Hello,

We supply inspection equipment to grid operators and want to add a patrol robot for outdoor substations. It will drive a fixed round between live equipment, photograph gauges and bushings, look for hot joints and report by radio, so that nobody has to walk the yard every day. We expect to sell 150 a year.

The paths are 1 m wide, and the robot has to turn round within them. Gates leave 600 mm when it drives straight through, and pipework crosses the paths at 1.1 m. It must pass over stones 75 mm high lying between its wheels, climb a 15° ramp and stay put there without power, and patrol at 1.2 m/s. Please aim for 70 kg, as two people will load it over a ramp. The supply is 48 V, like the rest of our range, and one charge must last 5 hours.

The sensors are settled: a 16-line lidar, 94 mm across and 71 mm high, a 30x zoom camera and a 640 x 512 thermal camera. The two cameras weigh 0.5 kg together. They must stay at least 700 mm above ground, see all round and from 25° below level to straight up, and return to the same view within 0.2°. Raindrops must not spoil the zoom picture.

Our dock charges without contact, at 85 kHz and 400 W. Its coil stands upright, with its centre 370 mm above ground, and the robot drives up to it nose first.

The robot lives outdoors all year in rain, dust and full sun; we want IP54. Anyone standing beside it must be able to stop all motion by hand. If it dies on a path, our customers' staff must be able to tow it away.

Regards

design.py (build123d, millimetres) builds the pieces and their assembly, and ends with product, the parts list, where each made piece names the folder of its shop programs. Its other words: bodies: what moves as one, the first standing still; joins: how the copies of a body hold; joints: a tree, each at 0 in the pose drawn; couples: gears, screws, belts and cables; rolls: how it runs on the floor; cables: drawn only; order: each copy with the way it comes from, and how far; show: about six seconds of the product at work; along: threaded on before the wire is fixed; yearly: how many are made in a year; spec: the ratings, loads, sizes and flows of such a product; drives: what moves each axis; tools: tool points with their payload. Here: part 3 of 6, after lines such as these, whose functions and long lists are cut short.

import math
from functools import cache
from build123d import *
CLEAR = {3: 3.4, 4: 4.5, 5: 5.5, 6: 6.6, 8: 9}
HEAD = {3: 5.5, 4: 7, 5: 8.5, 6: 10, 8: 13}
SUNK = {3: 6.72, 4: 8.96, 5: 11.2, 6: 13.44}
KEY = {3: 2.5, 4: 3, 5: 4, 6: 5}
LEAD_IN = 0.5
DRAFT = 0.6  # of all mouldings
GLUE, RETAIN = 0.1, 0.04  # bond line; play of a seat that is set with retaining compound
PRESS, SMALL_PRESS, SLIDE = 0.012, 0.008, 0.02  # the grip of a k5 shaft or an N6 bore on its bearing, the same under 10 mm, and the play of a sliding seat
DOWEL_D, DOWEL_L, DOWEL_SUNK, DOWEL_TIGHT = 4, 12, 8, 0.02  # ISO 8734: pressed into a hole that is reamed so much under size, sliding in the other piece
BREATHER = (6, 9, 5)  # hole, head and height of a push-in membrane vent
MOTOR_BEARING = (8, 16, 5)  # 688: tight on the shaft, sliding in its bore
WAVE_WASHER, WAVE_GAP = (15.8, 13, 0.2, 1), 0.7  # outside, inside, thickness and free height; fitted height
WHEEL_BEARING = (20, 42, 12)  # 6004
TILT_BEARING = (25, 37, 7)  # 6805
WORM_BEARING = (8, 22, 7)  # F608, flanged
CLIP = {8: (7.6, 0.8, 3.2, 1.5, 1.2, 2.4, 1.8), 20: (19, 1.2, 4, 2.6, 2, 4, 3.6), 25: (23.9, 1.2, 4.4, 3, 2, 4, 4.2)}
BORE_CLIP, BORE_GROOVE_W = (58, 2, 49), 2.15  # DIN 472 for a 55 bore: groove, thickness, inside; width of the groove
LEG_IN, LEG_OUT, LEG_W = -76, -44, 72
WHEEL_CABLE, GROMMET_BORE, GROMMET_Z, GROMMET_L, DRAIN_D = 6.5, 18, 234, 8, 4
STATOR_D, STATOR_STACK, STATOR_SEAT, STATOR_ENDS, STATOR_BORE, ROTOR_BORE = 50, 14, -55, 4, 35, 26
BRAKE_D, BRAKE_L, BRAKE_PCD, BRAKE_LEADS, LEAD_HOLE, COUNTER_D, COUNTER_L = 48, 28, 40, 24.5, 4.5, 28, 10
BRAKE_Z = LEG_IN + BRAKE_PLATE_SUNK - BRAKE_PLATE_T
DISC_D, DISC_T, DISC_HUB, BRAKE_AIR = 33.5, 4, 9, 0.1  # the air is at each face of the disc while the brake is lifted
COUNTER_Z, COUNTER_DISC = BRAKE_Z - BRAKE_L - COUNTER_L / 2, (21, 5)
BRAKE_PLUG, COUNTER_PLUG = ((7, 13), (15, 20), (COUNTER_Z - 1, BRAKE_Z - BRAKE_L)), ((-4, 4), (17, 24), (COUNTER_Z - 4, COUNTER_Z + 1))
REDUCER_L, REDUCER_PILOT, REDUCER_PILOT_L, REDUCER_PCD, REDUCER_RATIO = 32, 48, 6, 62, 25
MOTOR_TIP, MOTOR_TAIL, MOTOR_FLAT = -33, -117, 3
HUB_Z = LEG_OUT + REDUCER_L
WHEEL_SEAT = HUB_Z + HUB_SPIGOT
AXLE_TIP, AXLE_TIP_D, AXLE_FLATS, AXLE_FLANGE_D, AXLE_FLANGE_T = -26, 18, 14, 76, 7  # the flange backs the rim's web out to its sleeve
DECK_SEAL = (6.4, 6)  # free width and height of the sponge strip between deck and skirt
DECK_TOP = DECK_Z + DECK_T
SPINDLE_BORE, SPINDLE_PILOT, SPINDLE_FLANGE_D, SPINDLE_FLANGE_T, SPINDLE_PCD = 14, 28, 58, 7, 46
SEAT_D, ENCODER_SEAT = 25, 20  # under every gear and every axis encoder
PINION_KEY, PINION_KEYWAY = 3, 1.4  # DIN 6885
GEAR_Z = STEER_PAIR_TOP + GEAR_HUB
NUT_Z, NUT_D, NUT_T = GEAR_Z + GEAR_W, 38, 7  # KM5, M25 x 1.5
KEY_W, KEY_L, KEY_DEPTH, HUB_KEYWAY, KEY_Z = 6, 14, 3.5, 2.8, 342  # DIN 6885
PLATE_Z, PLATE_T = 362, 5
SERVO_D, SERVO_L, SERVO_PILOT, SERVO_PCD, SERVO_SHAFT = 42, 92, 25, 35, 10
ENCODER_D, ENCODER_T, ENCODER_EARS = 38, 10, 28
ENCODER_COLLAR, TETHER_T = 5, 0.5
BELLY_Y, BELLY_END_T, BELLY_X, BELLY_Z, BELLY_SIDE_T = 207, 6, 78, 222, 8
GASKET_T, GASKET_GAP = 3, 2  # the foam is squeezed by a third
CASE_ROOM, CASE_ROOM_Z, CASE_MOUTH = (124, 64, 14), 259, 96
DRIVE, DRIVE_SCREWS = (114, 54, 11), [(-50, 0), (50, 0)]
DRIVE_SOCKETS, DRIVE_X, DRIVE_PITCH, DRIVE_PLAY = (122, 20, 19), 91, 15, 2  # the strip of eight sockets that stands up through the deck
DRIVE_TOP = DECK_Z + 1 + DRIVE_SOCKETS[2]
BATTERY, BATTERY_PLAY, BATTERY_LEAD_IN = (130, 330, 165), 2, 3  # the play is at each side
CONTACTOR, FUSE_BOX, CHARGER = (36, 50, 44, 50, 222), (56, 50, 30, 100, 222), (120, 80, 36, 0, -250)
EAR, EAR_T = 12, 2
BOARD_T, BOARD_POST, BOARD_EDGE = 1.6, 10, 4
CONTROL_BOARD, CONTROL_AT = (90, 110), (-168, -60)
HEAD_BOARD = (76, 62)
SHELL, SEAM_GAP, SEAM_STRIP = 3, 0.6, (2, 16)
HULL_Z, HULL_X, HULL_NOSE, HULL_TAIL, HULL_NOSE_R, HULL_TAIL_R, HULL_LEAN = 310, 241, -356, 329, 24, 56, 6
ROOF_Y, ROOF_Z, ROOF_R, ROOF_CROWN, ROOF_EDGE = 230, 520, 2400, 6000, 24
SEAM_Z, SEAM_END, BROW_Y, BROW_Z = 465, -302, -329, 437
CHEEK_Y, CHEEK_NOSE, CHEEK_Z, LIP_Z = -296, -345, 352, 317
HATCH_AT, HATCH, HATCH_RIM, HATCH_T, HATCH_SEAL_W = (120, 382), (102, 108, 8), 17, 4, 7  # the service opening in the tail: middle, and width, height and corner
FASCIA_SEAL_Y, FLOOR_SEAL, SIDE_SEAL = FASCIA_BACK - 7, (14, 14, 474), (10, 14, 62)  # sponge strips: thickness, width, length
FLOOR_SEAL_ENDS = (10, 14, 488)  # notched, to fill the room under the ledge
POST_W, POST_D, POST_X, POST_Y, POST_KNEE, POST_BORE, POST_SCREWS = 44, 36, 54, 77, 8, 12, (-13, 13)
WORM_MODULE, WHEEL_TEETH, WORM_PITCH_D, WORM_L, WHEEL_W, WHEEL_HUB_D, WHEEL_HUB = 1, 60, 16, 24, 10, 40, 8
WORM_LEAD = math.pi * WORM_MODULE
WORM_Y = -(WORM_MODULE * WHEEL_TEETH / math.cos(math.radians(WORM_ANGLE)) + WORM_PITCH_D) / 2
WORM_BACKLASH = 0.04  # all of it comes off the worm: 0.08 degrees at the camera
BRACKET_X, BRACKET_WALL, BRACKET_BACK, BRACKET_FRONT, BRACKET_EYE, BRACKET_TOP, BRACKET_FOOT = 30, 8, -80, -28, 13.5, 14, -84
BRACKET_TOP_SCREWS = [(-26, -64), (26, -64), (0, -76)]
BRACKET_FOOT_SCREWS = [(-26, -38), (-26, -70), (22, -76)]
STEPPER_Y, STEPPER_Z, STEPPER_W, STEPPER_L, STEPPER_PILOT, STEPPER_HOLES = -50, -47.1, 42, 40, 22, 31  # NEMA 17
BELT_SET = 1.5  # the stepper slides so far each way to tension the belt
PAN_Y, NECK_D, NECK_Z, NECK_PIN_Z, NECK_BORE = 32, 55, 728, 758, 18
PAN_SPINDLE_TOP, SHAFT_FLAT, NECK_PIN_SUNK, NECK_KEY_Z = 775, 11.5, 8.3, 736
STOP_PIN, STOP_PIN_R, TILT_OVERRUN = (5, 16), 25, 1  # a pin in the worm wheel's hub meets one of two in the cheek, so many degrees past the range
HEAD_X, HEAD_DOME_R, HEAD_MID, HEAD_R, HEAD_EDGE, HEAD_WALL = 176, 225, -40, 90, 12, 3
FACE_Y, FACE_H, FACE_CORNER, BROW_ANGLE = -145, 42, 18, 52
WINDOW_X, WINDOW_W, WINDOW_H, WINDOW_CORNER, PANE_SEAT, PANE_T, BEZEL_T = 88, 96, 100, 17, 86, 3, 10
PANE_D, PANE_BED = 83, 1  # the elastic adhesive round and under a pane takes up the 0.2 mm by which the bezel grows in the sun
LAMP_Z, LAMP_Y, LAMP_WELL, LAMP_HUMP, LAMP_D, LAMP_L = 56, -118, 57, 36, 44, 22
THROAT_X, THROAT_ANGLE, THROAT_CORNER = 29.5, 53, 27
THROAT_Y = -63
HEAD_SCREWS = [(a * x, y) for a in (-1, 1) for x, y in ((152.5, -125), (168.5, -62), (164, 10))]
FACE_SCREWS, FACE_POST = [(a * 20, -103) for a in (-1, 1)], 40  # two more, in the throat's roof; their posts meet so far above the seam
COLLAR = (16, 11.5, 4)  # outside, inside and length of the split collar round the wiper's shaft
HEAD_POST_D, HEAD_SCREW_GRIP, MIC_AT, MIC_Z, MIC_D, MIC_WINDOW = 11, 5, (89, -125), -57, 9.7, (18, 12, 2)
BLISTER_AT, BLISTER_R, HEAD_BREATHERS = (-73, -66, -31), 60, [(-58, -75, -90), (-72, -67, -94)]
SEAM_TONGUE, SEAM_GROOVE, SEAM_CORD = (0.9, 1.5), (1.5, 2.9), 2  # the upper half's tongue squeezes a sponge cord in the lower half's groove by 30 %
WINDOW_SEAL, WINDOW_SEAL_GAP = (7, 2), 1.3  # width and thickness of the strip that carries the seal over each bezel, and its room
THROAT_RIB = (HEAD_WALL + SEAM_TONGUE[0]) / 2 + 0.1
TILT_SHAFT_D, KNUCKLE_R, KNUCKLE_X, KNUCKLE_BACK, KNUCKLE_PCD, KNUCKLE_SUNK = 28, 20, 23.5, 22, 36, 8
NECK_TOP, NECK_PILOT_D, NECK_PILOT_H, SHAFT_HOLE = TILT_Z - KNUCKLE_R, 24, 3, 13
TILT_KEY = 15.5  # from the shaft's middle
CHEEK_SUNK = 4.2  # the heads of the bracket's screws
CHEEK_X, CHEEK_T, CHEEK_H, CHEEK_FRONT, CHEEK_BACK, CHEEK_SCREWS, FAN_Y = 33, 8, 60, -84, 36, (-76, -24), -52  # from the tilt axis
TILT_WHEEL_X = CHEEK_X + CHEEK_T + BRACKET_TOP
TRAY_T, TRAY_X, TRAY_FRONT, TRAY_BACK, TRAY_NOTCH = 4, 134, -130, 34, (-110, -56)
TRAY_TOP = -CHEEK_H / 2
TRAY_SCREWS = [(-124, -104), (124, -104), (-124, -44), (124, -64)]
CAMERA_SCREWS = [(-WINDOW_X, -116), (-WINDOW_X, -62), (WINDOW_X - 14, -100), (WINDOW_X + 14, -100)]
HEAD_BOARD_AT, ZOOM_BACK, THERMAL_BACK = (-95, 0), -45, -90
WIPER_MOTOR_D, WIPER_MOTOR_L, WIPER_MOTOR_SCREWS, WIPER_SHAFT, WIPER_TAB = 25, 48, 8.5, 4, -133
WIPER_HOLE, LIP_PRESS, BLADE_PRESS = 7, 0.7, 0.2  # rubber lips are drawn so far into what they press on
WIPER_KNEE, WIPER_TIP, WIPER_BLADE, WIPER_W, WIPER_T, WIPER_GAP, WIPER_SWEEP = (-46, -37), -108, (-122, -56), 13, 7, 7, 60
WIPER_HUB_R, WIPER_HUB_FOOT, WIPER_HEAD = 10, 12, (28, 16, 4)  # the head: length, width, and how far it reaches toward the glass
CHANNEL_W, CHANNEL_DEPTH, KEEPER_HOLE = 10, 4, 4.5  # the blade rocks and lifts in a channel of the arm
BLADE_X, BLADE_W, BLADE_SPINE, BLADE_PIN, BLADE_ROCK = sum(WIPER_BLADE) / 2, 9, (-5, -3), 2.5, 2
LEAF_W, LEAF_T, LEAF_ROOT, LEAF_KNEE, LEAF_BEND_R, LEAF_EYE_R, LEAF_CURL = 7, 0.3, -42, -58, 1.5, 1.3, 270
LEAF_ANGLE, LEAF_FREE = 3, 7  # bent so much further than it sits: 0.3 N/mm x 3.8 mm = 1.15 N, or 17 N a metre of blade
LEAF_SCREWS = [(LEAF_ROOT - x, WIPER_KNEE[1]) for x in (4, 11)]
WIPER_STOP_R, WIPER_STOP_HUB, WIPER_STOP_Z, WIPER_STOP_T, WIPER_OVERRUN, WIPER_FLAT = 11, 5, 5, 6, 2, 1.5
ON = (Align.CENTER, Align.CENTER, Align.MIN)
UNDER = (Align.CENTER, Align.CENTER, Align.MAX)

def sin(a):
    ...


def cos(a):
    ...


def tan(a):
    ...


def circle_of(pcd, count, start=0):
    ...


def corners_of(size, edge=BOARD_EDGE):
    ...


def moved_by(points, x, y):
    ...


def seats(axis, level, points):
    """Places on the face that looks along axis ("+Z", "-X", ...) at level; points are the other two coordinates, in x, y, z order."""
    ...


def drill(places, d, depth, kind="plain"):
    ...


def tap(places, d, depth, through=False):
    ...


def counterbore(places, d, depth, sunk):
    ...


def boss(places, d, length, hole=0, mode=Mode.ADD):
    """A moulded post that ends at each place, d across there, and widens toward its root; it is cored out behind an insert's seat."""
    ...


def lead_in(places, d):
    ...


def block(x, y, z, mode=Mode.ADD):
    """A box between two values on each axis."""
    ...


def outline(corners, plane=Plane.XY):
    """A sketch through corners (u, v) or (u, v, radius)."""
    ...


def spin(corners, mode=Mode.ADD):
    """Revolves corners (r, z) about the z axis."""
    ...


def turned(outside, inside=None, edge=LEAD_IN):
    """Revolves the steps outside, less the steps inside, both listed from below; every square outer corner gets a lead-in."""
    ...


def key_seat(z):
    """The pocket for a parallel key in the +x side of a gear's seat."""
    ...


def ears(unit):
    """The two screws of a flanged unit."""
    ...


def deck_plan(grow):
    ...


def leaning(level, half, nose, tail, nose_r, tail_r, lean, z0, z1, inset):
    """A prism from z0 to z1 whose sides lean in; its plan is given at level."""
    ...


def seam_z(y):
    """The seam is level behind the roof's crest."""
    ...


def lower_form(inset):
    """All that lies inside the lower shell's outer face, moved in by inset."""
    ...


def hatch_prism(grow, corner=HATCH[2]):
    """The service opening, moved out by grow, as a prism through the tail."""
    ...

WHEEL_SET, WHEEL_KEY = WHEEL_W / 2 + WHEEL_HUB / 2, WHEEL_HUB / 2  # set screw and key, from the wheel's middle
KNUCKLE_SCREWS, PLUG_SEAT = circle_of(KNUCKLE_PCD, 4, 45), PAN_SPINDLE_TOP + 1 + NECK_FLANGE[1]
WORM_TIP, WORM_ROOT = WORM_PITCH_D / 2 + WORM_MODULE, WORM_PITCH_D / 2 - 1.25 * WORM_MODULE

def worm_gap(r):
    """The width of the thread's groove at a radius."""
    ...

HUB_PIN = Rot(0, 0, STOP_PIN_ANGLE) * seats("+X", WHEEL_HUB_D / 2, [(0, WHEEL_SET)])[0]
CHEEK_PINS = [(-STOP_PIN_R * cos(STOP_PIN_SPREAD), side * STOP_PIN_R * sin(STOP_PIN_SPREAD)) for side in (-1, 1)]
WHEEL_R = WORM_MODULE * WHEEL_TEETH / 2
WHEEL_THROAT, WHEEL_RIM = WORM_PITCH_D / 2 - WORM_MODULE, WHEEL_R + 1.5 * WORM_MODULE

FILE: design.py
def wheel_flank(depth, z, side):
    """The point of a tooth gap at -y that the worm's flank touches with its point at that depth from its axis, in the plane z."""
    r, screw = math.hypot(depth, z), WORM_LEAD / 2 / math.pi
    x = side * (WORM_LEAD + WORM_BACKLASH - worm_gap(r)) / 2 + screw * math.atan2(z, depth)
    slope = -side * tan(20) * depth / r - screw * z / r**2
    y = WORM_Y + depth
    touch = -(y + WHEEL_R) / slope  # the flank's normal there runs through the pitch point
    return tuple(Vector(touch, y).rotate(Axis.Z, -math.degrees((touch - x) / WHEEL_R)))[:2]


def tooth_gap():
    with BuildPart() as gap:
        for z in [0.26 * WHEEL_W * k for k in range(-2, 3)]:
            root = math.sqrt((WORM_TIP + 0.25 * WORM_MODULE) ** 2 - z**2)
            tip = max(math.sqrt(WHEEL_THROAT**2 - z**2), -WORM_Y - WHEEL_RIM)
            with BuildSketch(Plane.XY.offset(z)):
                with BuildLine():
                    near, far = (ThreePointArc(*[wheel_flank(tip + (root - 0.4 - tip) * k / 2, z, side) for k in range(3)]) for side in (-1, 1))
                    Polyline(near @ 1, ((near @ 1).X, WORM_Y + root), ((far @ 1).X, WORM_Y + root), far @ 1)
                    Line(near @ 0, far @ 0)
                make_face()
        loft()
    return gap.part


def make_worm_wheel():
    """The gear maker finishes bore, keyway and the hub's two holes to order."""
    gap = tooth_gap()
    with BuildPart() as wheel:
        turned([(2 * WHEEL_RIM, -WHEEL_W / 2, WHEEL_W / 2), (WHEEL_HUB_D, WHEEL_W / 2, WHEEL_W / 2 + WHEEL_HUB)], edge=0)
        Torus(-WORM_Y, WHEEL_THROAT, mode=Mode.SUBTRACT)
        with PolarLocations(0, WHEEL_TEETH, 180 / WHEEL_TEETH):
            add(gap, mode=Mode.SUBTRACT)
        drill(seats("-Z", -WHEEL_W / 2, [(0, 0)]), SEAT_D, WHEEL_W + WHEEL_HUB)
        lead_in(seats("-Z", -WHEEL_W / 2, [(0, 0)]) + seats("+Z", WHEEL_W / 2 + WHEEL_HUB, [(0, 0)]), SEAT_D)
        block((0, SEAT_D / 2 + HUB_KEYWAY), (-KEY_W / 2, KEY_W / 2), (-WHEEL_W / 2, WHEEL_W / 2 + WHEEL_HUB), Mode.SUBTRACT)
        tap(seats("+Y", WHEEL_HUB_D / 2, [(0, WHEEL_SET)]), 5, WHEEL_HUB_D / 2 - 8, through=True)
        drill([HUB_PIN], STOP_PIN[0] - DOWEL_TIGHT, WHEEL_HUB_D / 2 - 10)
    return wheel.part


STEPPER_SCREWS = [(STEPPER_Y + a * STEPPER_HOLES / 2, STEPPER_Z + b * STEPPER_HOLES / 2) for a in (-1, 1) for b in (-1, 1)]


def make_worm_bracket():
    """The mesh is set in the play of its three screws, and greased."""
    x, inner, eye = BRACKET_X, BRACKET_X - BRACKET_WALL, (-BRACKET_EYE, BRACKET_TOP)
    with BuildPart() as bracket:
        block((-x, x), (BRACKET_BACK, BRACKET_BACK + BRACKET_WALL), (BRACKET_FOOT, BRACKET_TOP))
        block((-x, -inner), (BRACKET_BACK, BRACKET_FRONT), (BRACKET_FOOT, BRACKET_TOP))
        block((-x, -inner), (BRACKET_BACK, WORM_Y + BRACKET_EYE), eye)
        block((inner, x), (BRACKET_BACK, WORM_Y + BRACKET_EYE), eye)
        drill(seats("-X", -x, [(WORM_Y, 0)]), WORM_BEARING[1] - PRESS, 2 * x)
        drill(seats("-X", -x, [(STEPPER_Y, STEPPER_Z)]), STEPPER_PILOT + 2 * BELT_SET + 1, BRACKET_WALL)
        with BuildSketch(Plane.YZ.offset(-x)):
            with Locations(*STEPPER_SCREWS):
                SlotCenterToCenter(2 * BELT_SET, CLEAR[3], rotation=90)
        extrude(amount=BRACKET_WALL, mode=Mode.SUBTRACT)
        tap(seats("+Z", BRACKET_TOP, BRACKET_TOP_SCREWS) + seats("-Z", BRACKET_FOOT, BRACKET_FOOT_SCREWS), 4, 9)
    return bracket.part


# ======================================================================== Head
def make_knuckle():
    """Reaches forward from the top of the neck to the tilt axis; the cables turn in it."""
    r, x, axis, neck = KNUCKLE_R, KNUCKLE_X, [(HEAD_MID, 0)], seats("-Z", -KNUCKLE_R, [(0, 0)])
    with BuildPart() as knuckle:
        block((-x, x), (HEAD_MID, KNUCKLE_BACK), (-r, r))
        with Locations(*seats("+X", -x, axis)):
            Cylinder(r, 2 * x, align=ON)
        drill(seats("+X", x, axis), TILT_SHAFT_D, 2 * x)
        lead_in(seats("+X", x, axis), TILT_SHAFT_D)
        block((-x, x), (HEAD_MID, HEAD_MID + TILT_SHAFT_D / 2 + HUB_KEYWAY), (-KEY_W / 2, KEY_W / 2), Mode.SUBTRACT)
        drill(neck, NECK_PILOT_D, NECK_PILOT_H + 0.5)
        drill(neck, NECK_BORE, r + SPINDLE_BORE / 2)
        drill(seats("+Y", KNUCKLE_BACK, [(0, 0)]), SPINDLE_BORE, KNUCKLE_BACK - HEAD_MID - 8)
        counterbore(seats("-Z", -r, [(0, HEAD_MID)]), 5, r / 2, 1)
        counterbore(seats("+Z", r, KNUCKLE_SCREWS), 5, 2 * r, KNUCKLE_SUNK)
    return knuckle.part


TILT_KEY_AT = Rot(0, 0, 90) * Pos((TILT_SHAFT_D - SEAT_D) / 2, 0, TILT_KEY)


def make_tilt_shaft():
    """Keyed in the knuckle, along z, with +x down: the worm wheel sits at +z and the encoder at -z."""
    step, set_screw = CHEEK_X + CHEEK_T - 0.5, TILT_WHEEL_X - WHEEL_SET
    ends = (-CHEEK_X - CHEEK_T - ENCODER_T - ENCODER_COLLAR, TILT_WHEEL_X + WHEEL_W / 2 + 1)
    with BuildPart() as shaft:
        turned([(ENCODER_SEAT - SLIDE, ends[0], -step), (SEAT_D + PRESS, -step, -CHEEK_X), (TILT_SHAFT_D - SLIDE, -CHEEK_X, CHEEK_X), (SEAT_D + PRESS, CHEEK_X, step), (SEAT_D - SLIDE, step, ends[1])],
               [(SPINDLE_BORE, *ends)])
        block((-10, 10), (-20, -SHAFT_FLAT), (set_screw - 4.5, set_screw + 4.5), Mode.SUBTRACT)
        add([key_seat(TILT_WHEEL_X - WHEEL_KEY), TILT_KEY_AT * key_seat(0)], mode=Mode.SUBTRACT)
        drill(seats("+Y", TILT_SHAFT_D / 2, [(0, 0)]), SHAFT_HOLE, TILT_SHAFT_D / 2 - 2.5)  # the cables come in here
        tap(seats("+X", TILT_SHAFT_D / 2, [(0, 0)]), 5, TILT_SHAFT_D / 2 - 3, through=True)
    return shaft.part


def cheek(tail):
    """A side of the head's frame, round the tilt axis: x runs back, y up, z across; tail is the lower half of its outline behind the axis."""
    h = CHEEK_H / 2
    with BuildPart() as plate:
        extrude(outline([(CHEEK_FRONT, -h, 3), *tail, *[(x, -y, r) for x, y, r in tail[::-1]], (CHEEK_FRONT + 38, h, 8), (CHEEK_FRONT, -h + 18, 6)]), CHEEK_T)
        drill(seats("+Z", CHEEK_T, [(0, 0)]), TILT_BEARING[1] - 3, CHEEK_T)
        tap(seats("-Y", -h, [(y, CHEEK_T / 2) for y in CHEEK_SCREWS]), 4, 11)
    return plate.part


def make_drive_cheek():
    h, back = CHEEK_H / 2, 2 - BRACKET_BACK
    with BuildPart() as plate:
        add(cheek([(CHEEK_BACK, -h, 20), (CHEEK_BACK + 16, -h - 4, 20), (back, -h - 4, 16)]))
        drill(seats("-Z", 0, [(0, 0)]), TILT_BEARING[1] - PRESS, TILT_BEARING[2])
        lead_in(seats("-Z", 0, [(0, 0)]), TILT_BEARING[1])
        counterbore(seats("-Z", 0, [(-y, -x) for x, y in BRACKET_TOP_SCREWS]), 4, CHEEK_T, CHEEK_SUNK)
        drill(seats("-Z", 0, CHEEK_PINS), STOP_PIN[0] - DOWEL_TIGHT, CHEEK_T)
    return plate.part


def make_encoder_cheek():
    with BuildPart() as plate:
        add(cheek([(CHEEK_BACK, -CHEEK_H / 2, 16)]))
        drill(seats("+Z", CHEEK_T, [(0, 0)]), TILT_BEARING[1] - PRESS, TILT_BEARING[2])
        lead_in(seats("+Z", CHEEK_T, [(0, 0)]), TILT_BEARING[1])
        tap(seats("+Z", CHEEK_T, circle_of(2 * ENCODER_EARS, 2) + FAN_SCREWS), 3, CHEEK_T, through=True)
    return plate.part


FAN_SCREWS = [(FAN_Y - 12, -22), (FAN_Y + 12, 2)]
CHEEK_BOLTS = [(a * (CHEEK_X + CHEEK_T / 2), HEAD_MID + y) for a in (-1, 1) for y in CHEEK_SCREWS]
HEAD_BOARD_POSTS = moved_by(corners_of(HEAD_BOARD), *HEAD_BOARD_AT)
TRAY_TAB_W, TRAY_TAB_TOP = 16, 14
WIPER_SCREWS = circle_of(2 * WIPER_MOTOR_SCREWS, 2, -WIPER_SWEEP / 2)  # their heads are the wiper's stops


def tray_plan():
    """The tray's flat part; the wiper motor's tab rises from a notch in its front edge."""
    x, gap, tab, root = TRAY_X, CHEEK_X, TRAY_TAB_W, WIPER_TAB + 2 * TRAY_T
    return [(-x, TRAY_FRONT, 4), (-tab - 4, TRAY_FRONT), (-tab - 4, root + 3), (-tab, root + 3), (-tab, root), (tab, root), (tab, root + 3), (tab + 4, root + 3), (tab + 4, TRAY_FRONT),
            (x, TRAY_FRONT, 4), (x, TRAY_NOTCH[1], 4), (gap, TRAY_NOTCH[1]), (gap, TRAY_NOTCH[0], 3), (-gap, TRAY_NOTCH[0], 3), (-gap, TRAY_BACK, 4), (-x, TRAY_BACK, 4)]


def make_camera_tray():
    t, low, y = TRAY_T, TRAY_TOP - TRAY_T, WIPER_TAB
    top = lambda points: seats("+Z", TRAY_TOP, points)
    with BuildPart() as tray:
        extrude(outline(tray_plan(), Plane.XY.offset(low)), t)
        extrude(outline([(y + 2 * t + 1, low), (y + 2 * t + 1, TRAY_TOP), (y + t, TRAY_TOP, t), (y + t, TRAY_TAB_TOP), (y, TRAY_TAB_TOP), (y, low, 2 * t)], Plane.YZ), TRAY_TAB_W, both=True)
        drill(top(CHEEK_BOLTS + TRAY_SCREWS), CLEAR[4], t)
        drill(top(CAMERA_SCREWS), CLEAR[3], t)
        tap(top(HEAD_BOARD_POSTS), 3, t, through=True)
        drill(seats("-Y", y, [(0, 0)]), 7.3, t)
        drill(seats("-Y", y, WIPER_SCREWS), CLEAR[3], t)
    return tray.part

@cache
def head_form(inset):
    """All that lies inside the head's outer face, moved in by inset: an egg in section, domed at both ends."""
    y, z = FACE_Y + FACE_CORNER, FACE_H
    corner, back = FACE_CORNER - inset, HEAD_R - inset
    brow = (y - corner * cos(BROW_ANGLE), z + corner * sin(BROW_ANGLE))
    reach = Vector(HEAD_MID - y, -z)  # one arc joins the face's corner to the round back
    lean = Vector(cos(BROW_ANGLE), -sin(BROW_ANGLE))
    step = (reach.length**2 - (HEAD_R - FACE_CORNER) ** 2) / (2 * (reach.dot(lean) - HEAD_R + FACE_CORNER))
    nape = Vector(HEAD_MID, 0) + (reach - lean * step).normalized() * back
    lip = (y - corner * cos(DRAFT), z + corner * sin(DRAFT))
    with BuildPart() as form:
        with BuildSketch(Plane.YZ.offset(-HEAD_X - 4)):
            with BuildLine():
                for up in (1, -1):
                    first = TangentArc((lip[0], up * lip[1]), (brow[0], up * brow[1]), tangent=(sin(DRAFT), up * cos(DRAFT)))
                    TangentArc(first @ 1, (nape.X, up * nape.Y), tangent=first % 1)
                ThreePointArc((nape.X, nape.Y), (HEAD_MID + back, 0), (nape.X, -nape.Y))
                FilletPolyline((lip[0], -lip[1]), (lip[0] - lip[1] * tan(DRAFT), 0), lip, radius=100 - inset)
            make_face()
        extrude(amount=2 * HEAD_X + 8)
        for side in (-1, 1):
            with Locations((side * (HEAD_X - HEAD_DOME_R), HEAD_MID, 0)):
                Sphere(HEAD_DOME_R - inset, rotation=(0, 0, 90 + side * 90), mode=Mode.INTERSECT)
        fillet([e for e in form.edges() if abs(e.center().X) > 100], HEAD_EDGE - inset)
    return form.part


def throat(grow):
    """The room that the neck sweeps through the head's lower half."""
    x, far = THROAT_X + grow, 200
    channel = extrude(outline([(-x, 0), (x, 0), (x + far * tan(DRAFT), -far), (-x - far * tan(DRAFT), -far)], Plane.XZ), 2 * far, both=True)
    slope = Plane((0, -x / cos(THROAT_ANGLE), 0), z_dir=(0, cos(THROAT_ANGLE), -sin(THROAT_ANGLE)))
    sloping, upright = split(channel, slope), split(channel, Plane((0, THROAT_Y - grow, 0), z_dir=(0, cos(DRAFT), -sin(DRAFT))))
    with BuildPart() as room:
        add(sloping)
        fillet([e for e in room.faces().filter_by(slope)[0].edges() if abs(e.center().X) > 1], THROAT_CORNER + grow)
        split(bisect_by=Plane.XY.offset(grow - HEAD_WALL), keep=Keep.BOTTOM)
        add(upright)
    return room.part


def throat_ribs():
    """Three walls that close the upper half round the neck."""
    plan = lambda grow: Pos(0, (THROAT_Y + 100) / 2) * RectangleRounded(2 * (THROAT_X + grow), 100 - THROAT_Y + 2 * grow, 2 + grow)
    return extrude(plan(THROAT_RIB), 100, taper=-DRAFT) - extrude(plan(0), 100, taper=DRAFT)


def lamp_hump(inset):
    with BuildPart() as hump:
        for y, drop in ((LAMP_Y - 2, 0), (LAMP_Y + 30, 0), (HEAD_MID + 14, 9)):
            z, r, x = LAMP_Z - drop, LAMP_HUMP - inset, LAMP_HUMP + 24
            shoulder = (r * sin(50), z + r * cos(50))
            with BuildSketch(Plane.XZ.offset(-y)):
                with BuildLine():
                    crown = ThreePointArc((-shoulder[0], shoulder[1]), (0, z + r), shoulder)
                    TangentArc(crown @ 1, (x, z + 6 - inset), tangent=crown % 1)
                    TangentArc(crown @ 0, (-x, z + 6 - inset), tangent=-(crown % 0))
                    Polyline((x, z + 6 - inset), (x, z - 4), (-x, z - 4), (-x, z + 6 - inset))
                make_face()
        loft()
    return hump.part


def lamp_well():
    """The well in the brow and the lamp's hole in its floor."""
    with BuildPart() as well:
        boss(seats("+Y", LAMP_Y, [(0, LAMP_Z)]), LAMP_WELL, 60)
        with Locations(*seats("+Y", LAMP_Y, [(0, LAMP_Z)])):
            Cylinder(LAMP_D / 2 + GLUE, 2 * HEAD_WALL, align=ON)
    return well.part


def head_notches():
    """The openings that lie on the parting: both windows, the wiper's shaft and the tilt shaft."""
    x, z = WINDOW_W / 2 + GLUE, WINDOW_H / 2 + GLUE
    side = [(x - WINDOW_CORNER * tan(DRAFT), -z, WINDOW_CORNER), (x + (z - WINDOW_CORNER) * tan(DRAFT), 0), (x - WINDOW_CORNER * tan(DRAFT), z, WINDOW_CORNER)]
    with BuildPart() as notches:
        with BuildSketch(Plane.XZ.offset(-FACE_Y - BEZEL_T - 1)):
            with Locations((-WINDOW_X, 0), (WINDOW_X, 0)):
                add(outline(side + [(-c[0], -c[1], *c[2:]) for c in side]))
            Circle(WIPER_HOLE / 2)
        extrude(amount=70)
        with Locations((0, HEAD_MID, 0)):
            Cylinder(TILT_SHAFT_D / 2 + 1, 2 * CHEEK_X, rotation=(0, 90, 0))
    return notches.part


def neck_notch():
    """The slot in the back that takes the neck when the head looks straight up."""
    x, top = THROAT_X - 0.2, NECK_D / 2 - HEAD_MID + 1.5
    r = x - top * tan(DRAFT)
    return extrude(outline([(-x, 0), (x, 0), (r, top, r - 1), (-r, top, r - 1)], Plane.XZ), 110, dir=(0, 1, 0))


def seam_plan(inset, grow):
    """The head's outline on the parting, moved in by inset, less the throat's, moved out by grow."""
    rim = section(head_form(inset), Plane.XY)
    with BuildSketch() as plan:
        add(rim)
        with Locations((0, (THROAT_Y + 100) / 2)):
            RectangleRounded(2 * (THROAT_X + grow), 100 - THROAT_Y + 2 * grow, 2 + grow, mode=Mode.SUBTRACT)
    return plan.sketch


@cache
def seam_band(width, depth, gap):
    """A band that hangs from the parting in the middle of the wall, round the seam and the throat; it stops by gap short of the windows and shafts."""
    outer, inner = (seam_plan(inset, inset) for inset in ((HEAD_WALL - width) / 2, (HEAD_WALL + width) / 2))
    with BuildPart() as band:
        with BuildSketch():
            add(outer)
            add(inner, mode=Mode.SUBTRACT)
            for x, opening in ((-WINDOW_X, WINDOW_W + 2 * GLUE), (0, WIPER_HOLE), (WINDOW_X, WINDOW_W + 2 * GLUE)):
                with Locations((x, FACE_Y)):
                    Rectangle(opening + 2 * gap, 2 * BEZEL_T, mode=Mode.SUBTRACT)
            with Locations((0, HEAD_MID)):
                Rectangle(2 * CHEEK_X, TILT_SHAFT_D + 2 + 2 * gap, mode=Mode.SUBTRACT)
        extrude(amount=depth, dir=(0, 0, -1))
    return band.part


HEAD_VENTS = [place for x, y, z in HEAD_BREATHERS for place in seats("-Z", z, [(x, y)])]


def blister(inset):
    """The round swelling under the right chin, which carries the breathers."""
    return Pos(*BLISTER_AT) * Rot(90, -90, 0) * Sphere(BLISTER_R - inset)


def mic_window(grow):
    """The pocket in the chin under the microphone."""
    w, h, r = MIC_WINDOW
    with BuildPart() as pocket:
        with BuildSketch(Plane((*MIC_AT, MIC_Z - 2 + grow), z_dir=(0, 0, -1), x_dir=(1, 0, 0))):
            RectangleRounded(w + 2 * grow, h + 2 * grow, r + grow)
        extrude(amount=25, taper=-2 * DRAFT)
    return pocket.part


GLAND = Pos(0, FACE_Y - FACE_H * tan(DRAFT), 0) * Rot(90, 0, 0)  # where the wiper's shaft leaves the face


def half_collar(keep):
    outside, inside, long = COLLAR
    with BuildPart() as collar:
        with BuildSketch(Plane(GLAND).offset(-1)):
            Circle(outside / 2)
            Circle(inside / 2, mode=Mode.SUBTRACT)
        extrude(amount=long + 1)
        chamfer(collar.edges().group_by(Axis.Y)[0], LEAD_IN)
        split(bisect_by=Plane.XY, keep=keep)
    return collar.part


def head_screws(axis, sunk=0):
    """Where the posts of the two halves meet, or so far below."""
    return seats(axis, -sunk, HEAD_SCREWS) + seats(axis, FACE_POST - sunk, FACE_SCREWS)


def make_head_top():
    r, tall = LAMP_WELL / 2 + HEAD_WALL, 50
    floor = Plane((0, LAMP_Y + HEAD_WALL, LAMP_Z - r), z_dir=(0, cos(DRAFT), -sin(DRAFT)))  # the back of the lamp's well
    with BuildPart() as pad:
        extrude(outline([(-r, LAMP_Z - r, r - 1), (r, LAMP_Z - r, r - 1), (r + 2, LAMP_Z + tall), (-r - 2, LAMP_Z + tall)], Plane.XZ.offset(-LAMP_Y - 8)), 50, dir=(0, -1, 0))
        split(bisect_by=floor, keep=Keep.BOTTOM)
    hollows = [pad.part, throat_ribs()]
    hump = split(lamp_hump(HEAD_WALL), floor)
    with BuildPart() as room:
        add([head_form(HEAD_WALL), hump])
        add(hollows, mode=Mode.SUBTRACT)
        boss(head_screws("-Z"), 9.6, 90, 5, Mode.SUBTRACT)
    openings, lips = [room.part, lamp_well(), head_notches(), neck_notch()], [seam_band(*SEAM_TONGUE, 0.2), half_collar(Keep.TOP)]
    with BuildPart() as top:
        add([head_form(0), lamp_hump(0)])
        split(bisect_by=Plane.XY, keep=Keep.TOP)
        add(openings, mode=Mode.SUBTRACT)
        add(lips)
    return top.part


def make_head_bottom():
    hollows, swelling = [throat(HEAD_WALL), mic_window(2)], [blister(0), blister(HEAD_WALL)]
    with BuildPart() as room:
        add([head_form(HEAD_WALL), swelling[1]])
        add(hollows, mode=Mode.SUBTRACT)
        boss(head_screws("+Z"), HEAD_POST_D, 130, mode=Mode.SUBTRACT)
        boss(seats("+Z", TRAY_TOP - TRAY_T, TRAY_SCREWS), 9, 70, 5, Mode.SUBTRACT)
        boss(seats("+Z", MIC_Z + 5, [MIC_AT]), MIC_D + 4, 6, mode=Mode.SUBTRACT)
    openings = [room.part, throat(0), head_notches(), mic_window(0), seam_band(*SEAM_GROOVE, -3)]
    with BuildPart() as bottom:
        add([head_form(0), swelling[0]])
        split(bisect_by=Plane.XY, keep=Keep.BOTTOM)
        add(half_collar(Keep.BOTTOM))
        boss(HEAD_VENTS, BREATHER[1] + 1, 8)
        boss(seats("+Z", FACE_POST, FACE_SCREWS), HEAD_POST_D, FACE_POST)
        add(openings, mode=Mode.SUBTRACT)
        boss(head_screws("+Z", HEAD_SCREW_GRIP), HEAD[4] + 0.4, 130, mode=Mode.SUBTRACT)
        drill(head_screws("+Z"), CLEAR[4], HEAD_SCREW_GRIP)
        drill(seats("+Z", MIC_Z + 5, [MIC_AT]), MIC_D + 2 * GLUE, 5)
        drill(seats("+Z", MIC_Z, [MIC_AT]), MIC_D - 1.7, 3)
        drill(HEAD_VENTS, BREATHER[0], 8)
    return bottom.part


def make_window_seal():
    """Sponge strip over the upper half of a bezel's rim, in the bezel's frame."""
    sunk = WINDOW_SEAL_GAP - GLUE
    with BuildPart() as arch:
        with BuildSketch():
            for grow, mode in ((WINDOW_SEAL[1] - sunk, Mode.ADD), (-sunk, Mode.SUBTRACT)):
                RectangleRounded(WINDOW_W + 2 * grow, WINDOW_H + 2 * grow, WINDOW_CORNER + grow, mode=mode)
            split(bisect_by=Plane.XZ.offset(SEAM_GROOVE[1]), keep=Keep.BOTTOM)
        extrude(amount=-WINDOW_SEAL[0])
    return arch.part


def make_bezel():
    """Holds a window flush with the face; z points forward from the face."""
    with BuildPart() as bezel:
        with BuildSketch():
            RectangleRounded(WINDOW_W, WINDOW_H, WINDOW_CORNER)
        extrude(amount=-BEZEL_T)
        with BuildSketch():
            RectangleRounded(WINDOW_W - 5, WINDOW_H - 5, WINDOW_CORNER - 2.5)
            Circle(PANE_SEAT / 2 + 1.6, mode=Mode.SUBTRACT)
        extrude(amount=-6, mode=Mode.SUBTRACT)
        add(make_window_seal(), mode=Mode.SUBTRACT)
        drill(seats("+Z", 0, [(0, 0)]), PANE_SEAT, PANE_T + PANE_BED)
        drill(seats("+Z", 0, [(0, 0)]), PANE_SEAT - 10, BEZEL_T)
    return bezel.part


LEAF_ALONG, LEAF_UP = Vector(-cos(LEAF_ANGLE), -sin(LEAF_ANGLE)), Vector(-sin(LEAF_ANGLE), cos(LEAF_ANGLE))
LEAF_CENTRE, LEAF_RISE = Vector(LEAF_KNEE, -LEAF_T - LEAF_BEND_R), LEAF_BEND_R + LEAF_T + LEAF_EYE_R
LEAF_L = (LEAF_KNEE - BLADE_X - LEAF_RISE * sin(LEAF_ANGLE)) / cos(LEAF_ANGLE)
LEAF_EYE = LEAF_CENTRE + LEAF_UP * LEAF_RISE + LEAF_ALONG * LEAF_L


def make_wiper_arm():
    """z points forward from the arm's back; the shaft lies on the origin."""
    (x, y), w, r, (long, wide, drop) = WIPER_KNEE, WIPER_W / 2, WIPER_HUB_R, WIPER_HEAD
    neck = WIPER_TIP + long
    half = [(x, w), (neck + 7, w, 12), (neck, wide / 2), (WIPER_TIP, wide / 2, 1)]
    with BuildPart() as arm:
        with BuildSketch(Plane.XY.offset(-drop)) as plan:
            SlotCenterPoint((x / 2, y / 2), WIPER_KNEE, WIPER_W)
            add(outline([(c[0], y + c[1], *c[2:]) for c in half] + [(c[0], y - c[1], *c[2:]) for c in half[::-1]]))
            add(outline([(-r, -WIPER_HUB_FOOT), (r, -WIPER_HUB_FOOT, 1.5), (r, 0), (-r, 0)]))
            Circle(r)
            fillet([plan.vertices().sort_by_distance(corner)[0] for corner in ((x - 2, y + w), (-r, 1), (-r / 2, -WIPER_HUB_FOOT))], 5)
        extrude(amount=drop + WIPER_T)
        block((neck, 2 * r), (2 * y, 2 * r), (-drop, 0), Mode.SUBTRACT)
        with BuildSketch(Plane.XY.offset(-drop)):
            SlotCenterPoint((WIPER_TIP, y), (LEAF_KNEE - CHANNEL_W / 2, y), CHANNEL_W)
        extrude(amount=drop + CHANNEL_DEPTH, mode=Mode.SUBTRACT)
        drill(seats("-Z", 0, [(0, 0)]), WIPER_SHAFT, WIPER_T)
        tap(seats("-Y", -WIPER_HUB_FOOT, [(0, WIPER_T / 2)]), 3, WIPER_HUB_FOOT - 1, through=True)
        tap(seats("-Z", 0, LEAF_SCREWS), 3, 4.5)
        drill(seats("-Y", y - wide / 2, [tuple(LEAF_EYE)[:2]]), KEEPER_HOLE, wide)  # the pin's ends keep the blade in the arm
    return arm.part


def make_wiper_leaf():
    """Screwed to the arm's back, it presses the blade on the glass through the pin in its eye."""
    curl = lambda r, angle: LEAF_EYE - LEAF_UP.rotate(Axis.Z, -angle) * r
    with BuildPart() as leaf:
        with BuildSketch(Plane.XZ.offset(-WIPER_KNEE[1])):
            with BuildLine():
                for depth in (0, LEAF_T):
                    root = Line((LEAF_ROOT, -depth), (LEAF_KNEE, -depth))
                    knee = TangentArc(root @ 1, LEAF_CENTRE + LEAF_UP * (LEAF_BEND_R + LEAF_T - depth), tangent=root % 1)
                    eye = ThreePointArc(*[curl(LEAF_EYE_R + depth, angle) for angle in (0, LEAF_CURL / 2, LEAF_CURL)])
                    Line(knee @ 1, eye @ 0)
                Line((LEAF_ROOT, 0), (LEAF_ROOT, -LEAF_T))
                Line(curl(LEAF_EYE_R, LEAF_CURL), eye @ 1)
            make_face()
        extrude(amount=LEAF_W / 2, both=True)
        drill(seats("+Z", 0, LEAF_SCREWS), CLEAR[3], LEAF_T)
    return leaf.part


def make_wiper_stop():
    """A sector on the shaft, inside the head. It meets the motor's two screws just past each end of the sweep; the wiper finds its zero by running gently against the lower one."""
    half = (180 - WIPER_SWEEP) / 2 - WIPER_OVERRUN - math.degrees(math.asin(HEAD[3] / 2 / WIPER_MOTOR_SCREWS))
    far = 2 * WIPER_STOP_R
    with BuildPart() as stop:
        with BuildSketch() as plan:
            add(outline([(0, 0), (-far * sin(half), -far * cos(half)), (far * sin(half), -far * cos(half))]))
            Circle(WIPER_STOP_R, mode=Mode.INTERSECT)
            Circle(WIPER_STOP_HUB)
            fillet([v for v in plan.vertices() if -WIPER_STOP_HUB < v.Y < -1], 2.2)
        extrude(amount=WIPER_STOP_T)
        drill(seats("+Z", WIPER_STOP_T, [(0, 0)]), WIPER_SHAFT, WIPER_STOP_T)
        tap(seats("-Y", -WIPER_STOP_R, [(0, WIPER_STOP_T / 2)]), 3, WIPER_STOP_R - 1, through=True)
    return stop.part


def bare_board(size):
    with BuildPart() as board:
        with BuildSketch():
            RectangleRounded(*size, 2)
            with Locations(*corners_of(size)):
                Circle(1.6, mode=Mode.SUBTRACT)
        extrude(amount=BOARD_T)
    return board.part


def make_control_board():
    return bare_board(CONTROL_BOARD)


def make_axis_board():
    return bare_board(HEAD_BOARD)


# ======================================================================== Bought parts, drawn simply
def hex_socket(z, across, depth):
    with BuildSketch(Plane.XY.offset(z)) as socket:
        RegularPolygon(across / 2, 6, major_radius=False)
    extrude(socket.sketch, -depth, mode=Mode.SUBTRACT)


@cache
def make_screw(standard, d, length):
    """ISO4762 cap, ISO7380 button, ISO10642 countersunk, ISO4026 set, or "flanged" (ISO 7380-2)."""
    r, tip = d / 2, [(0, -length), (d * 0.39, -length), (d / 2, -length + d * 0.11)]
    head, top, key = {
        "ISO4762": ([(r, 0), (HEAD[d] / 2, 0), (HEAD[d] / 2, 0.9 * d), (HEAD[d] * 0.45, d)], d, KEY[d]),
        "ISO7380": ([(r, 0), (0.95 * d, 0), (0.95 * d, 0.08 * d), (0.75 * d, 0.36 * d), (0.39 * d, 0.55 * d)], 0.55 * d, 0.62 * d),
        "flanged": ([(r, 0), (1.18 * d, 0), (1.18 * d, 0.2 * d), (0.85 * d, 0.2 * d), (0.42 * d, 0.55 * d)], 0.55 * d, 0.6 * d),
        "ISO10642": ([(r, r - SUNK[d] / 2), (SUNK[d] / 2, 0)], 0, 0.62 * d),
        "ISO4026": ([(r, 0)], 0, 0.5 * d),
    }[standard]
    with BuildPart() as screw:
        spin(tip + head + [(0, top)])
        hex_socket(top, key, 0.4 * d)
    return screw.part


def tube(d, bore, z0, z1):
    with BuildPart() as part:
        turned([(d, z0, z1)], [(bore, z0, z1)] if bore else None, 0)
    return part.part


def make_insert(d, length):
    return tube(d + 1, d, -length, 0)


def inner_ring_d(size):
    return round(size[0] + 0.32 * (size[1] - size[0]), 1)


def ball_row(size, play, mode):
    d, big, w = size
    with Locations((0, 0, w / 2)):
        Torus((d + big) / 4, 0.15 * (big - d) + play, mode=mode)


def make_inner_ring(size, balls=False):
    with BuildPart() as ring:
        add(tube(inner_ring_d(size), size[0], 0, size[2]))
        if balls:
            ball_row(size, 0.01, Mode.SUBTRACT)
    return ring.part


def make_outer_ring(size, flange=None, balls=False):
    """With balls and shields; a flange lies at the top."""
    (d, big, w), r = size, inner_ring_d(size) / 2 + 0.2
    land = big / 2 - 0.13 * (big - d)
    rim = [(big / 2, w - flange[1]), (flange[0] / 2, w - flange[1]), (flange[0] / 2, w)] if flange else [(big / 2, w)]
    with BuildPart() as ring:
        spin([(r, 0.3), (land, 0.3), (land, 0), (big / 2, 0), *rim, (land, w), (land, w - 0.3), (r, w - 0.3)])
        if balls:
            ball_row(size, 0, Mode.ADD)
    return ring.part


def make_lip_seal(size):
    """The lip faces +z."""
    r, big, w = size[0] / 2, size[1] / 2, size[2]
    with BuildPart() as seal:
        spin([(r + 1.5, 0), (big, 0), (big, w), (big - 1.6, w), (big - 1.6, 2), (r + 2.4, 2), (r + 2.4, w - 0.5), (r + 1.5, w - 0.5), (r, 0.72 * w), (r + 1.4, 2)])
    return seal.part


def make_circlip(d):
    """DIN 471, as it sits in its groove."""
    groove, thick, lug, back, eye, wide, gap = CLIP[d]
    inner, across = groove / 2, (gap + wide) / 2
    down = math.sqrt((inner + lug - eye) ** 2 - across**2)
    with BuildPart() as ring:
        with BuildSketch() as flat:
            with Locations((0, 0.2 * back)):
                Circle(inner + 0.8 * back)
            with Locations((-across, -0.6 * inner), (across, -0.6 * inner)):
                Rectangle(wide, inner + lug, align=(Align.CENTER, Align.MAX))
            Circle(inner + lug, mode=Mode.INTERSECT)
            Circle(inner, mode=Mode.SUBTRACT)
            Rectangle(gap, inner + 2 * lug, align=(Align.CENTER, Align.MAX), mode=Mode.SUBTRACT)
            fillet(flat.vertices(), 0.15 * back)
            with Locations((-across, -down), (across, -down)):
                Circle(eye / 2, mode=Mode.SUBTRACT)
        extrude(amount=thick)
    return ring.part


def make_bore_circlip():
    outside, thick, inside = BORE_CLIP
    with BuildPart() as ring:
        add(tube(outside, inside, 0, thick))
        block((0, outside), (-4, 4), (0, thick), Mode.SUBTRACT)
    return ring.part


def make_wave_washer():
    """At its free height; it presses on the rear bearing's outer ring."""
    outside, inside, thick, free = WAVE_WASHER
    r = outside / 2 + 0.1
    with BuildPart() as washer:
        with BuildSketch(Plane.XZ):
            with BuildLine():
                under, over = (ThreePointArc((-r, z), (0, z + free - thick), (r, z)) for z in (0, thick))
                Line(under @ 0, over @ 0)
                Line(under @ 1, over @ 1)
            make_face()
        extrude(amount=r, both=True)
        add(tube(outside, inside, 0, 2 * free), mode=Mode.INTERSECT)
    return washer.part


def make_stator():
    z0, z1 = STATOR_SEAT - STATOR_STACK, STATOR_SEAT
    with BuildPart() as stator:
        turned([(STATOR_D - 4, z0 - STATOR_ENDS, z0), (STATOR_D, z0, z1), (STATOR_D - 4, z1, z1 + STATOR_ENDS)], [(STATOR_BORE, z0 - STATOR_ENDS, z1 + STATOR_ENDS)], 0)
    return stator.part


def make_rotor():
    return tube(STATOR_BORE - 1.2, ROTOR_BORE, STATOR_SEAT - STATOR_STACK, STATOR_SEAT)


def flatted_hub(steps):
    """A hub whose bore fits the flat of the motor shaft."""
    z0, z1 = steps[0][1], steps[-1][2]
    with BuildPart() as hub:
        turned(steps, [(MOTOR_BEARING[0], z0, z1)], 0)
        block((MOTOR_FLAT, MOTOR_BEARING[0] / 2 + 0.2), (-3, 3), (z0, z1))
    return hub.part


def make_brake_body():
    back, armature = BRAKE_Z - BRAKE_L, BRAKE_Z - DISC_T - 2 * BRAKE_AIR
    with BuildPart() as body:
        turned([(BRAKE_D, back, BRAKE_Z)], [(13, back, armature), (DISC_D + 1, armature, BRAKE_Z)], 0.4)
        drill(seats("+Z", BRAKE_Z, circle_of(BRAKE_PCD, 3, 270)), 3.2, BRAKE_L)
        block((-3, 3), (BRAKE_LEADS - 4, BRAKE_D), (back, BRAKE_Z), Mode.SUBTRACT)
    return body.part


def make_brake_disc():
    """Slides on the shaft's flat, so that the armature pinches it against the brake plate: 2 faces x 0.35 x 82 N x 14 mm = 0.8 N m."""
    face = BRAKE_Z - BRAKE_AIR
    return flatted_hub([(12, BRAKE_Z - DISC_HUB, face - DISC_T), (DISC_D, face - DISC_T, face)])


def make_lead_plug(x, y, z):
    """A small keyed crimp housing, between two values on each axis."""
    with BuildPart() as housing:
        block(x, y, z)
    return housing.part


def make_motor_encoder():
    top, r, ((x0, x1), (y0, _), (z0, z1)) = BRAKE_Z - BRAKE_L, COUNTER_D / 2, COUNTER_PLUG
    with BuildPart() as case:
        turned([(COUNTER_D, top - COUNTER_L, top)], [(2, top - COUNTER_L, top - 8.5), (22, top - 8.5, top - 1.5), (10, top - 1.5, top)], 0)
        block((x0 - 1, x1 + 1), (r - 2, y0 + 3), (z0 - 1, z1 + 1))  # its socket
        block(*COUNTER_PLUG, Mode.SUBTRACT)
        drill(seats("+X", r, [(0, COUNTER_Z)]), CLEAR[3], 4)  # for the disc's set screw
    return case.part


def make_motor_encoder_disc():
    """A set screw holds it, so that it comes off for a new brake disc."""
    d, t = COUNTER_DISC
    with BuildPart() as disc:
        add(flatted_hub([(d, COUNTER_Z - t / 2, COUNTER_Z + t / 2)]))
        drill(seats("+X", d / 2, [(0, COUNTER_Z)]), 3, d / 2)
    return disc.part


def make_reducer_case():
    pilot = LEG_OUT - REDUCER_PILOT_L
    with BuildPart() as case:
        turned([(REDUCER_PILOT - 0.02, pilot, LEG_OUT), (LEG_W, LEG_OUT, HUB_Z), (WHEEL_BEARING[1] - 0.02, HUB_Z, WHEEL_SEAT)],
               [(MOTOR_BEARING[1] + SLIDE / 2, pilot, pilot + MOTOR_BEARING[2]), (13.5, pilot + MOTOR_BEARING[2], LEG_OUT + 2), (50, LEG_OUT + 2, HUB_Z - 3), (37, HUB_Z - 3, WHEEL_SEAT)], 0.3)
        drill(seats("+Z", HUB_Z, circle_of(REDUCER_PCD, 4, 45)), CLEAR[4], REDUCER_L)
    return case.part


def make_reducer_sun():
    return flatted_hub([(14, LEG_OUT + 2.5, MOTOR_TIP + 1)])


def make_reducer_carrier():
    top = HUB_Z - 3.5
    with BuildPart() as carrier:
        turned([(49, LEG_OUT + 2.5, top)], [(15, LEG_OUT + 2.5, AXLE_TIP - 1), (AXLE_TIP_D, AXLE_TIP - 1, top)], 0)
        for side in (-1, 1):
            block((side * AXLE_FLATS / 2, side * (AXLE_TIP_D / 2 + 1)), (-7, 7), (AXLE_TIP - 1, top))
    return carrier.part


def make_key():
    with BuildPart() as key:
        with BuildSketch(Plane.YZ.offset(SEAT_D / 2 - KEY_DEPTH)):
            SlotOverall(KEY_L - 0.1, KEY_W, rotation=90)
        extrude(amount=KEY_W)
    return key.part


def make_slotted_nut():
    with BuildPart() as nut:
        turned([(32, 0, 1.5), (NUT_D, 1.5, NUT_T)], [(SEAT_D, 0, NUT_T)], 0)
        with PolarLocations(NUT_D / 2, 4, 45):
            Box(4, 5, 3 * NUT_T, mode=Mode.SUBTRACT)
    return nut.part


def make_steering_motor():
    """The face lies on z = 0, with the shaft below it."""
    with BuildPart() as motor:
        turned([(SERVO_PILOT - SLIDE, -2, 0), (SERVO_D, 0, 44), (SERVO_D - 1, 44, 80), (SERVO_D - 4, 80, SERVO_L)])
        drill(seats("-Z", -2, [(0, 0)]), SERVO_SHAFT + 0.1, 14)
        drill(seats("-Z", 0, circle_of(SERVO_PCD, 4, 45)), 4, 8)
        block((-SERVO_D / 2 - 5, -15), (-7, 7), (60, 76))  # socket for the hybrid plug
    return motor.part


def make_steering_motor_shaft():
    with BuildPart() as shaft:
        turned([(SERVO_SHAFT, GEAR_Z - PLATE_Z - PLATE_T, 11.9)])
        block((-SERVO_SHAFT, 1 - SERVO_SHAFT / 2), (-5, 5), (-40, -5), Mode.SUBTRACT)
        block((0, SERVO_SHAFT / 2 + PINION_KEYWAY - 0.2), (-PINION_KEY / 2, PINION_KEY / 2), (-25, -9))  # its key
    return shaft.part


def make_axis_encoder():
    """It rides on its own bearings; a spring tether holds it against turning."""
    r, ear, t = ENCODER_D / 2, ENCODER_EARS, TETHER_T
    tether = [(r - 2, 3.5), (ear - 5 - t, 3.5), (ear - 5 - t, 0), (ear + 4, 0), (ear + 4, t), (ear - 5, t), (ear - 5, 3.5 + t), (r - 2, 3.5 + t)]
    with BuildPart() as case:
        extrude(outline(tether, Plane.XZ), 4.5, both=True)
        mirror(about=Plane.YZ)
        turned([(ENCODER_D, 1, ENCODER_T)], [(ENCODER_SEAT + 6.4, 1, ENCODER_T)], 0)
        drill(seats("+Z", t, circle_of(2 * ear, 2)), CLEAR[3], t)
    return case.part


ENCODER_SET = ENCODER_T + ENCODER_COLLAR / 2


def make_axis_encoder_hub():
    top = ENCODER_T + ENCODER_COLLAR
    with BuildPart() as hub:
        turned([(ENCODER_SEAT + 6, 1.5, ENCODER_T + 0.3), (ENCODER_SEAT + 8, ENCODER_T + 0.3, top)], [(ENCODER_SEAT, 1.5, top)], 0)
        drill(seats("-Y", -ENCODER_SEAT / 2 - 4, [(0, ENCODER_SET)]), 3, 5)
    return hub.part


def make_dowel(d, length):
    with BuildPart() as pin:
        turned([(d + PRESS, 0, length)], edge=0.1 * d)
    return pin.part


def make_unit(unit, screw=4):
    """A closed unit with a mounting ear at each end and a row of sockets on top."""
    w, length, h = unit[:3]
    with BuildPart() as case:
        with BuildSketch():
            RectangleRounded(w, length, 3)
        extrude(amount=h)
        Box(min(w - 6, 40), length + 2 * EAR, EAR_T, align=ON)
        drill(seats("+Z", EAR_T, ears((w, length, h, 0, 0))), CLEAR[screw], EAR_T)
        block((-w / 2 + 4, w / 2 - 4), (-6, 6), (h, h + 3))
    return case.part


def make_fuse_box():
    """Its three blade fuses stand on the side toward the hatch."""
    _, length, h = FUSE_BOX[:3]
    with BuildPart() as case:
        add(make_unit(FUSE_BOX))
        with Locations((0, length / 2 - 9, h)):
            with GridLocations(14, 0, 3, 1):
                Box(4, 11, 7, align=ON)
    return case.part


def make_battery():
    top = BATTERY[2]
    with BuildPart() as pack:
        with BuildSketch():
            RectangleRounded(*BATTERY[:2], 6)
        extrude(amount=top)
        for side in (-1, 1):  # a sunk handle at each end
            block((-45, 45), (side * 104, side * 148), (top - 28, top), Mode.SUBTRACT)
            block((-45, 45), (side * 132, side * 148), (top - 6, top))
        block((-30, 30), (BATTERY[1] / 2 - 12, BATTERY[1] / 2 - 2), (top, top + 10))  # sockets for power and CAN
    return pack.part


def make_servo_drive():
    """Its cold plate lies on z = 0; a riser carries its keyed sockets up through the deck."""
    (w, h, t), (long, wide, tall), top = DRIVE, DRIVE_SOCKETS, DRIVE_TOP - CASE_ROOM_Z
    middle = BELLY_X + CASE_ROOM[2] - DRIVE_X
    with BuildPart() as drive:
        Box(w, h, 3, align=ON)
        block((12 - w / 2, w / 2 - 12), (-h / 2, top), (0, t))
        block((-long / 2, long / 2), (top - tall, top), (middle - wide / 2, middle + wide / 2))
        drill(seats("+Z", 3, DRIVE_SCREWS), CLEAR[3], 3)
    return drive.part


def make_breather():
    """Its head stands on z = 0; the membrane in it passes air and no water."""
    hole, head, tall = BREATHER
    with BuildPart() as vent:
        spin([(0, -6), (hole / 2 - 0.5, -6), (hole / 2 + 0.25, -5.5), (hole / 2 + 0.25, 0), (head / 2, 0), (head / 2, tall, 3), (0, tall)])
        drill(seats("-Z", -6, [(0, 0)]), hole - 2.5, 8)
    return vent.part


def make_tow_eye():
    """M8; its ring turns toward the pull."""
    with BuildPart() as eye:
        turned([(8, -17, 0), (20, 0, 6)])
        with Locations((0, 0, 18)):
            Torus(14, 3.9, rotation=(90, 0, 0))
    return eye.part


def make_standoff(d, length):
    with BuildPart() as post:
        with BuildSketch():
            RegularPolygon(HEAD[d] / 2, 6, major_radius=False)
        extrude(amount=length)
        Cylinder(d / 2, 6, align=UNDER)
        drill(seats("+Z", length, [(0, 0)]), d, 3 * d - 3)
    return post.part


def make_nut():
    """ISO 10511, M4."""
    with BuildPart() as nut:
        with BuildSketch():
            RegularPolygon(HEAD[4] / 2, 6, major_radius=False)
            Circle(2, mode=Mode.SUBTRACT)
        extrude(amount=3.2)
        turned([(6.2, 3.2, 5)], [(4, 3.2, 5)], 0)
    return nut.part


def make_deck_seal():
    with BuildPart() as seal:
        with BuildSketch(Plane.XY.offset(DECK_TOP - DECK_SEAL[1])):
            add(deck_plan(DECK_SEAL[0]))
            add(deck_plan(0), mode=Mode.SUBTRACT)
        extrude(amount=DECK_SEAL[1])
    return seal.part


def make_seam_strip():
    """Stuck inside the lower shell's edge, it laps the seam and centres the top shell."""
    thick, half, tail = SEAM_STRIP[0], SEAM_STRIP[1] / 2, HULL_TAIL + 10
    outside, inside = (leaning(HULL_Z, HULL_X, HULL_NOSE, HULL_TAIL, HULL_NOSE_R, HULL_TAIL_R, HULL_LEAN, CHEEK_Z, SEAM_Z + 2 * half, inset) for inset in (SHELL, SHELL + thick))
    with BuildPart() as strip:
        with BuildSketch(Plane.YZ.offset(-300)):
            with BuildLine():
                upper, lower = (ThreePointArc(*[(y, seam_z(y) + lift) for y in (CHEEK_Y, 0, ROOF_Y)]) for lift in (half, -half))
                Line(upper @ 0, lower @ 0)
                Polyline(upper @ 1, (tail, SEAM_Z + half), (tail, SEAM_Z - half), lower @ 1)
            make_face()
        extrude(amount=600)
        add(outside, mode=Mode.INTERSECT)
        add(inside, mode=Mode.SUBTRACT)
    return strip.part


def make_hatch_seal():
    with BuildPart() as seal:
        add(hatch_prism(HATCH_SEAL_W) - hatch_prism(0))
        add(lower_form(-GASKET_GAP), mode=Mode.INTERSECT)
        add(lower_form(GASKET_T - GASKET_GAP), mode=Mode.SUBTRACT)
    return seal.part


def make_strip(thickness, width, length):
    """Its sticky face lies on z = 0."""
    with BuildPart() as strip:
        Box(length, width, thickness, align=ON)
    return strip.part


def make_floor_seal():
    with BuildPart() as seal:
        add([make_strip(*FLOOR_SEAL), make_strip(*FLOOR_SEAL_ENDS)])
        add(Pos(0, -FASCIA_SEAL_Y, -DECK_TOP) * lower_form(SHELL / 6), mode=Mode.INTERSECT)  # the notches follow the ledge
    return seal.part


def make_cable_bush(length):
    with BuildPart() as bush:
        turned([(POST_BORE + 0.1, -length, 0), (POST_BORE + 3, 0, 1)], [(POST_BORE - 3, -length, 1)], 0.3)
    return bush.part


def make_liner(hole, length):
    """Keeps cables off the edges of a drilled hole."""
    return tube(hole + 0.1, 0.9 * hole - 0.4, -length, 0)

def make_grommet(bore):
    """Shuts a bore round a wheel's cable."""
    with BuildPart() as grommet:
        turned([(bore + (bore - WHEEL_CABLE) / 7, 0, GROMMET_L)], [(WHEEL_CABLE, 0, GROMMET_L)], 1)
    return grommet.part
